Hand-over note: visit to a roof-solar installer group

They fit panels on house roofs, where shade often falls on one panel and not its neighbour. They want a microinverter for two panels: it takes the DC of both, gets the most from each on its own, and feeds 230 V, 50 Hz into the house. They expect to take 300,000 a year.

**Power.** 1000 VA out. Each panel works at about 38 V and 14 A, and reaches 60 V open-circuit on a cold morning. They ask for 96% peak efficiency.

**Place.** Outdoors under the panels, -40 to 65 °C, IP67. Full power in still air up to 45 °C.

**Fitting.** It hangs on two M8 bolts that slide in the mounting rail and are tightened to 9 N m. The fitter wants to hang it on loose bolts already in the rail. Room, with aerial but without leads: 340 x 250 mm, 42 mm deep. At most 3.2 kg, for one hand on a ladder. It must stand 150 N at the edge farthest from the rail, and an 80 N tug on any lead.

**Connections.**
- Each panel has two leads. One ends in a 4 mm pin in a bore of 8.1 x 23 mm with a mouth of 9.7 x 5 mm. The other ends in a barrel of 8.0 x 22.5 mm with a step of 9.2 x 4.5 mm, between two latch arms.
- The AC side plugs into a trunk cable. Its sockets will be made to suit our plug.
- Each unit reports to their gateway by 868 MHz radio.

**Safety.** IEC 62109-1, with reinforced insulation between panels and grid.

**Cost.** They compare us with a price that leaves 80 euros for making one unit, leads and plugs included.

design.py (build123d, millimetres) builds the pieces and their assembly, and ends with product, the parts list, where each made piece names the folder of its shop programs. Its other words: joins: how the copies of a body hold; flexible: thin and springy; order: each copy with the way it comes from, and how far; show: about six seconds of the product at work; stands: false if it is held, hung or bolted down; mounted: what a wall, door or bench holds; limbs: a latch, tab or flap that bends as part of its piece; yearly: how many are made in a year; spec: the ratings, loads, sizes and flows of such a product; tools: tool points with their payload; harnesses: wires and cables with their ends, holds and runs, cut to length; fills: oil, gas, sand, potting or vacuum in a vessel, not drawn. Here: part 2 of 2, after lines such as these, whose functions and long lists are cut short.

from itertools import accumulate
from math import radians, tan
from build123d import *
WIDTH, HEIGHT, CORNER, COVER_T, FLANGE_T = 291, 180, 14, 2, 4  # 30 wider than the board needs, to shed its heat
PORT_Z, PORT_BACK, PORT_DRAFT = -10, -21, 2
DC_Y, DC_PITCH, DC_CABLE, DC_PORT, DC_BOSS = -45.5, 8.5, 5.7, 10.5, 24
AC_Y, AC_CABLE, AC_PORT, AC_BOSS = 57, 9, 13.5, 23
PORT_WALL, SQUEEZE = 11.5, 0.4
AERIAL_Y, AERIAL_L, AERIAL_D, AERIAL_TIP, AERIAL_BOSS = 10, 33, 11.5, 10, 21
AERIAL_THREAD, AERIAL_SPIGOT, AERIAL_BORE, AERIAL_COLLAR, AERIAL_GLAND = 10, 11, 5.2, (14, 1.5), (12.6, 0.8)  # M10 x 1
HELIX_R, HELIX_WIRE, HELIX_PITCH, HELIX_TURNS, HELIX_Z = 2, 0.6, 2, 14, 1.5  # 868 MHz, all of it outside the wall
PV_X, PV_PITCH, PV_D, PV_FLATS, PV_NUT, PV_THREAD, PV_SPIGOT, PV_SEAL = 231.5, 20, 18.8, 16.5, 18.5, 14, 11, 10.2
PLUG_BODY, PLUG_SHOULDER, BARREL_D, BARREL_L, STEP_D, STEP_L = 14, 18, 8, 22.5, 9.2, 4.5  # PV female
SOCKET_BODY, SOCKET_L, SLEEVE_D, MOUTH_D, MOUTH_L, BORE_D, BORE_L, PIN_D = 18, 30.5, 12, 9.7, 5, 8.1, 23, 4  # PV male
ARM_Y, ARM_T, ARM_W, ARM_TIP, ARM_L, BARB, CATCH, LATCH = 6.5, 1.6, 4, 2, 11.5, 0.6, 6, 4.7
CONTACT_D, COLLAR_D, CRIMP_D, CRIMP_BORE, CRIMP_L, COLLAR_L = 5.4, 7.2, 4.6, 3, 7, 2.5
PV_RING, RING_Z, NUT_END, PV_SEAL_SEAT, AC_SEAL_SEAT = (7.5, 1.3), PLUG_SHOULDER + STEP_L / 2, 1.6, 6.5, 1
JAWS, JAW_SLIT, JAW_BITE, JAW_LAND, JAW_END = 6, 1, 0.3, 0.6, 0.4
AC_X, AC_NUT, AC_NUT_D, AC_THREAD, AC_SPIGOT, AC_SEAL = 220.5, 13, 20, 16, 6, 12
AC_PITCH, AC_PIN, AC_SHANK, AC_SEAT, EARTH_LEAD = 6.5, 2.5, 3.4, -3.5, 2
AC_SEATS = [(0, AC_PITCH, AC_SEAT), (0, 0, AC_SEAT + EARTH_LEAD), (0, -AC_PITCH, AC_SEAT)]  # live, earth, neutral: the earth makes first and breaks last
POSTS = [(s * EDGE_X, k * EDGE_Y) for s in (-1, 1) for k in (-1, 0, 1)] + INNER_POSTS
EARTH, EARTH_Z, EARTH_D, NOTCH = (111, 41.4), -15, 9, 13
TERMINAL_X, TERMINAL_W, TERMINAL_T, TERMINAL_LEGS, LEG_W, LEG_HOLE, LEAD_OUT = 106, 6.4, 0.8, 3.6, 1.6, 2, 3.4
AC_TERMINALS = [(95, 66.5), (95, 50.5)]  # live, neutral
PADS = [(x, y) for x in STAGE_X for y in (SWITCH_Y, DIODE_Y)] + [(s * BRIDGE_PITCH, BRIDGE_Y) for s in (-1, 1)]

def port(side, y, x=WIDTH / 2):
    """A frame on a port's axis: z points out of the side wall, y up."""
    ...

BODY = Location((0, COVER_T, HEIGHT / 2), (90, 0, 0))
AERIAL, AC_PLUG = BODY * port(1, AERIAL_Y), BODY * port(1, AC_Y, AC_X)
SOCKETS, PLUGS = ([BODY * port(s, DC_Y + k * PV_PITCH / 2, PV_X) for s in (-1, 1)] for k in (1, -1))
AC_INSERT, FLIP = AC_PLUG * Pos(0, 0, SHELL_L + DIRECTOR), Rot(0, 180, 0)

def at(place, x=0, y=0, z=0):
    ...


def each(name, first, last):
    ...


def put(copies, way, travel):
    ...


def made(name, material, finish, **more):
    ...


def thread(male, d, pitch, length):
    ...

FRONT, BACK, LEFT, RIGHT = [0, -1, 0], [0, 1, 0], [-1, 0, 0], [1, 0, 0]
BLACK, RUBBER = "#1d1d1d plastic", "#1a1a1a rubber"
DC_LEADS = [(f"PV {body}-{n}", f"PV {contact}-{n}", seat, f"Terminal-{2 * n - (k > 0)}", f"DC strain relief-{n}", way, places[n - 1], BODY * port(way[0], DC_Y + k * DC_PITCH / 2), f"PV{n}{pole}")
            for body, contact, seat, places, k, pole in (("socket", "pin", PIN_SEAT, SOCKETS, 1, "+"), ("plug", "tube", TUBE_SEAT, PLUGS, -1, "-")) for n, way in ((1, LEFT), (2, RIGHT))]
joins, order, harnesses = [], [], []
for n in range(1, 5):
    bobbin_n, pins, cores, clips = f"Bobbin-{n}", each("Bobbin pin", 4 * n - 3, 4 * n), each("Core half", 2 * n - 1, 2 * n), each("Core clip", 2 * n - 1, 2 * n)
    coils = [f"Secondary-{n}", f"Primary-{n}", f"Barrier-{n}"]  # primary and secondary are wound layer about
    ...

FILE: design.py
for n, (body, contact_n, seat, terminal_n, relief_n, way, place, wall, net) in enumerate(DC_LEADS, 1):
    inward = [-way[0], 0, 0]
    joins += [[contact_n, body, "press"], [f"PV clip-{n}", body, "clamp"], [terminal_n, "Board-1", "solder"]]  # the collar is knurled; the clip's teeth bite the bore
    first = [put(contact_n, inward, 55)]
    if n > 2:
        order.append({"group": f"{net} contact", "steps": [{"put": [contact_n]}, put(f"PV band-{n - 2}", way, 12)]})
        first = [put(f"PV O-ring-{n - 2}", way, 25), put(f"@{net} contact", inward, 55)]
    order.append({"group": net, "steps": [{"put": [body]}, *first, put(f"PV clip-{n}", inward, 25), put(f"PV seal-{n}", inward, 15), put(f"PV collet-{n}", inward, 15), put(f"PV nut-{n}", inward, 20)]})
    # Nut, collet, seal and clip go on the lead first; the contact is crimped on it, and a split sleeve then drives clip and contact home
    harnesses.append({"name": f"{net} lead", "after": f"@{net}",
                      "ends": {"board": {"on": terminal_n, "by": "solder", "at": at(wall, z=TERMINAL_X + TERMINAL_T / 2 - WIDTH / 2), "out": way},
                               "plug": {"on": body, "drawn": contact_n, "by": "MC4", "at": at(place, z=seat - COLLAR_L - CRIMP_L), "out": inward}},
                      "holds": {"relief": {"by": relief_n, "at": at(wall, z=-3), "along": way}, "jaws": {"by": f"PV collet-{n}", "at": at(place, z=NUT_END - PV_NUT + JAW_END + JAW_LAND / 2), "along": way},
                                "gland": {"by": f"PV seal-{n}", "at": at(place, z=-10), "along": way}},
                      "runs": [{"via": ["board", 34.8, "relief", 73.9, at(wall, z=47.5), at(place, z=-PV_NUT - 6), "jaws", 6.2, "gland", seat + 0.5, "plug"], "dressed": True}],
                      "cables": [{"kind": "1x4 solar cable", "d": DC_CABLE, "from": "board", "to": "plug", "cores": [[net, "1", "1", "black", 16]]}]})
# The grid lead and the aerial's coax
AC_WALL, AC_CORES = BODY * port(1, AC_Y), [("L", "brown"), ("PE", "green-yellow"), ("N", "blue")]
harnesses += [
    {"name": "AC lead", "after": "@AC plug",
     "ends": {**{name: {"on": f"Terminal-{n}", "by": "solder", "at": at(BODY, x + TERMINAL_T / 2, y, PORT_Z), "out": RIGHT} for n, name, (x, y) in zip((5, 6), ("live", "neutral"), AC_TERMINALS)},
              "earth": {"on": "Housing-1", "by": "ring M4", "at": at(BODY, *EARTH, EARTH_Z), "out": LEFT, "row": FRONT},
              "inside": {"on": "AC strain relief-1", "by": "strip", "at": at(AC_WALL, z=-PORT_WALL - 4), "along": RIGHT},
              # one core is soldered in each of the three contacts, before the shell is slid up the lead and welded
              "plug": {"on": "AC contact-2", "by": "solder", "at": at(AC_INSERT, z=AC_SEAT - 7), "out": LEFT, "after": "AC plug insert-1",
                       "pins": {str(n): at(AC_INSERT, x, y, z - 7) for n, (x, y, z) in enumerate(AC_SEATS, 1)}}},
     "holds": {"relief": {"by": "AC strain relief-1", "at": at(AC_WALL, z=-2), "along": RIGHT}, "jaws": {"by": "AC collet-1", "at": at(AC_PLUG, z=NUT_END - AC_NUT + JAW_END + JAW_LAND / 2), "along": RIGHT},
               "gland": {"by": "AC seal-1", "at": at(AC_PLUG, z=-4), "along": RIGHT}},
     "runs": [["live", 36, "inside", 13.5, "relief", 66.3, "jaws", 6.7, "gland", 39, "plug"], ["neutral", 35, "inside"], ["earth", 75, "inside"]],
     "cables": [{"kind": "3x1.5 rubber cable", "d": AC_CABLE, "from": "inside", "to": "plug", "cores": [[net, str(n), str(n), colour, 4.35] for n, (net, colour) in enumerate(AC_CORES, 1)]}],
     "wires": [["L", "live.1", "inside.1", "1.5 mm2 brown", 4.35], ["N", "neutral.1", "inside.3", "1.5 mm2 blue", 4.35], ["PE", "earth.1", "inside.2", "1.5 mm2 green-yellow"]]},
    {"name": "Aerial lead", "after": "@aerial",
     "ends": {"radio": {"board": "Board-1", "ref": "J7", "exit": LEFT}, "helix": {"on": "Aerial helix-1", "by": "solder", "at": at(AERIAL, HELIX_R - HELIX_WIRE / 2, 0, HELIX_Z - HELIX_WIRE / 2), "out": LEFT, "after": "Aerial helix-1"}},
     "runs": [["radio", 63, "helix"]], "cables": [{"kind": "coax 1.13", "d": 1.13, "from": "radio", "to": "helix"}]}]
ON_BACK = each("Switch MOSFET", 1, 8) + each("Rectifier", 1, 4) + each("Bridge MOSFET", 1, 4)
joins += [[c, "Board-1", "solder"] for c in ON_BACK + each("Capacitor", 1, 10) + each("Terminal", 5, 6)]
joins += [[c, "Board-1", "snap"] for c in each("Capacitor bracket", 1, 2)]
joins += [[c, "Housing-1", "glue"] for c in ["Floor film-1", *each("Thermal pad", 1, len(PADS))]]  # the film is self-adhesive; the pads hold by their tack and the board's squeeze
joins += [[c, "Cover-1", "glue"] for c in ("Cover film-1", "Fill patch-1", "Vent patch-1")]
joins += [[c, "Housing-1", "snap"] for c in ("DC strain relief-1", "DC strain relief-2", "AC strain relief-1")] + [["Light plug-1", "Housing-1", "press"]]
joins += [[c, "AC plug insert-1", "overmould"] for c in each("AC contact", 1, 3)]
joins += [["AC plug insert-1", "AC plug shell-1", "weld"], ["Aerial helix-1", "Aerial sheath-1", "glue"]]  # the weld is ultrasonic
order += [
    {"group": "board", "steps": [{"put": ["Board-1"]}, put(ON_BACK, BACK, 5), put(each("Terminal", 1, 6) + each("Capacitor", 1, 10), FRONT, 10),
                                 put(each("Capacitor bracket", 1, 2), FRONT, 30), *[put(f"@transformer {n}", FRONT, 25) for n in range(1, 5)]]},
    {"group": "aerial", "steps": [{"put": ["Aerial sheath-1"]}, put("Aerial helix-1", LEFT, 45), put("Aerial O-ring-1", LEFT, 10)]},
    {"group": "AC insert", "steps": [{"put": each("AC contact", 1, 3)}, put("AC plug insert-1", RIGHT, 20)]},  # moulded round the contacts
    {"group": "AC plug", "steps": [{"put": ["AC plug shell-1"]}, put("@AC insert", RIGHT, 15), put("AC seal-1", LEFT, 15), put("AC collet-1", LEFT, 15), put("AC nut-1", LEFT, 15)]},
    {"group": "cover", "steps": [{"put": ["Cover-1"]}, put("Cover film-1", BACK, 5)]},
    {"put": ["Housing-1"]}, put("Light plug-1", FRONT, 35), put("Floor film-1", FRONT, 30), put(each("Thermal pad", 1, len(PADS)), FRONT, 30),
    put("@board", FRONT, 35), put(each("Board screw", 1, len(POSTS)), FRONT, 30),
    # Each relief comes moulded on its finished leads, and is pressed in by its flange, lead ends first
    put("DC strain relief-1", LEFT, 20), put(["DC strain relief-2", "AC strain relief-1"], RIGHT, 20), put("@aerial", RIGHT, 15),
    *[put(f"@{lead[-1]}", lead[5], 70) for lead in DC_LEADS], put("@AC plug", RIGHT, 20),
    put("Earth washer-1", FRONT, 20), put("Earth screw-1", FRONT, 25),
    put("Gasket-1", FRONT, 10), put("@cover", FRONT, 10), put(each("Cover washer", 1, 14), FRONT, 5), put(each("Cover screw", 1, 14), FRONT, 12),
    put(["Fill patch-1", "Vent patch-1"], FRONT, 5)]  # the potting is poured before this last step

product = {
    "name": "Two-input solar microinverter, 1000 VA",
    "yearly": 300000,
    "pieces": {
        **made("Housing", "aluminium A380", "#1d1d1d paint", threads=[{"male": False, "d": AERIAL_THREAD, "pitch": 1, "from": at(port(1, AERIAL_Y)), "to": at(port(1, AERIAL_Y), z=-AERIAL_SPIGOT)}]),
        **made("Cover", "aluminium 5052-H32", "#d8d8da anodised aluminium"),
        **made("Gasket", "silicone", "grey rubber"),
        **made("Fill patch", "polyester film", "#c4c4c4 plastic"),
        **made("Cover film", "polyester film", "white plastic"),
        **made("Floor film", "polyester film", "white plastic"),
        **made("Thermal pad", "silicone", "white rubber"),  # filled to 3 W/m K
        **made("Light plug", "silicone", "clear"),
        **made("Board", "FR4", "green plastic"),
        **made("Capacitor bracket", "PC V0", "white plastic"),
        **made("Terminal", "copper ETP", "tin"),
        **made("Bobbin", "PPS-GF40", BLACK),
        **made("Bobbin pin", "copper ETP", "tin"),
        **made("Secondary", "copper winding", "#e0b030 plastic"),  # triple-insulated
        **made("Barrier", "insulation winding", "#d9a520 plastic"),
        **made("Primary", "copper winding", "copper"),
        **made("Core half", "ceramic ferrite MnZn", "#3c3c40 plastic"),
        **made("Core clip", "stainless spring steel 301", "stainless steel", flexible=True),
        **made("DC strain relief", "TPU", RUBBER),
        **made("AC strain relief", "TPU", RUBBER),
        **made("Aerial sheath", "PC V0", BLACK, threads=thread(True, AERIAL_THREAD, 1, AERIAL_SPIGOT)),
        **made("Aerial helix", "phosphor bronze", "bronze"),
        **made("PV socket", "PC V0", BLACK, threads=thread(True, PV_THREAD, 1.5, PV_SPIGOT)),
        **made("PV plug", "PC V0", BLACK, threads=thread(True, PV_THREAD, 1.5, PV_SPIGOT)),
        **made("PV pin", "copper ETP", "tin"),
        **made("PV tube", "brass C260", "tin"),
        **made("PV clip", "stainless spring steel 301", "stainless steel", flexible=True),
        **made("PV seal", "silicone", "red rubber"),
        **made("PV collet", "PA6", BLACK, flexible=True),
        **made("PV nut", "PC V0", BLACK, threads=thread(False, PV_THREAD, 1.5, PV_SPIGOT)),
        **made("AC plug shell", "PC V0", BLACK, threads=thread(True, AC_THREAD, 1.5, AC_SPIGOT)),
        **made("AC plug insert", "PC V0", BLACK),
        **made("AC contact", "brass C260", "silver"),
        **made("AC seal", "silicone", "red rubber"),
        **made("AC collet", "PA6", BLACK, flexible=True),
        **made("AC nut", "PC V0", BLACK, threads=thread(False, AC_THREAD, 1.5, AC_SPIGOT)),
        "Cover screw": {"bought": "ISO7045 M3x8", "material": "stainless steel 304", "finish": "stainless steel"},
        "Cover washer": {"bought": "serrated lock washer M3, DIN 6798 A, 3.2 x 6 x 0.4", "material": "stainless steel 304", "finish": "stainless steel", "grams": 0.05},
        "PV band": {"bought": "louvred contact band for a 4 mm pin, 4.4 x 8.8", "material": "beryllium copper", "finish": "tin", "grams": 0.08, "flexible": True},
        "Vent patch": {"bought": "self-adhesive breathing vent, IP67, a microporous membrane on a polyester backing, 15 x 0.25", "material": "polyester film", "finish": "#c4c4c4 plastic", "grams": 0.03},
        "Board screw": {"bought": "ISO7045 M3x6"},
        "Earth screw": {"bought": "ISO7045 M4x8"},
        "Earth washer": {"bought": "spring lock washer M4, DIN 127 B, 4.1 x 7.6 x 0.9", "material": "spring steel", "finish": "zinc steel", "grams": 0.2},
        "Aerial O-ring": {"bought": "ORING 10x1", "material": "rubber EPDM"},
        "PV O-ring": {"bought": "ORING 7.5x1.3", "material": "silicone"},
        "Capacitor": {"bought": "electrolytic capacitor 1800 uF 80 V 105 C, 18 x 40", "material": "aluminium", "finish": "#3a2a22 plastic", "grams": 15},
        "Switch MOSFET": {"bought": "MOSFET 200 V 11 mOhm, TOLL, 1.5 W loss when hot", "material": "epoxy", "finish": "black plastic", "grams": 0.75},
        "Rectifier": {"bought": "silicon carbide diode 1200 V 5 A, TO-252, 1.9 W loss when hot", "material": "epoxy", "finish": "black plastic", "grams": 0.35},
        "Bridge MOSFET": {"bought": "MOSFET 650 V 65 mOhm, TOLL, 1.3 W loss when hot", "material": "epoxy", "finish": "black plastic", "grams": 0.75},
    },
    "joins": joins, "order": order, "harnesses": harnesses,
    "limbs": [{"name": f"latch {n}{side}", "of": f"PV plug-{n}", "box": [[-ARM_W, min(k * SLEEVE_D / 2, k * PV_D / 2), PLUG_BODY + 0.5], [ARM_W, max(k * SLEEVE_D / 2, k * PV_D / 2), PLUG_SHOULDER + ARM_L + 1]],
               "at": at(PLUGS[n - 1], 0, k * (ARM_Y + ARM_T / 2), PLUG_BODY + 0.5), "axis": [0, k * way, 0], "range": [0, LATCH]} for n, way in ((1, -1), (2, 1)) for side, k in (("a", 1), ("b", -1))],
    "stands": False, "mounted": ["Housing-1"],
    "fills": [{"in": "Housing-1", "of": "silicone potting", "litres": 0.74}],
    "show": [*[{"move": {f"latch {n}{side}": angle for n in (1, 2) for side in "ab"}, "seconds": 0.7} for angle in (LATCH, 0)],
             *[{"light": lit, "seconds": seconds} for lit, seconds in ((True, 1), (False, 0.5), (True, 1), (False, 0.5), (True, 1.5))]],
    "spec": {"volts": 230, "amps": 4.35, "hz": 50, "watts": 1000, "watts_lost": 56, "cooling": "natural convection", "ip": "IP67", "grams": 3100,
             "swap": {"pull": [0, 0, -1], "grip": "Housing-1", "release": "two M8 rail bolts", "live": False, "tools": True},  # with a side step through the slots' jog
             "mates": [[c, "PV male"] for c in each("PV socket", 1, 2)] + [[c, "PV female"] for c in each("PV plug", 1, 2)]},
}
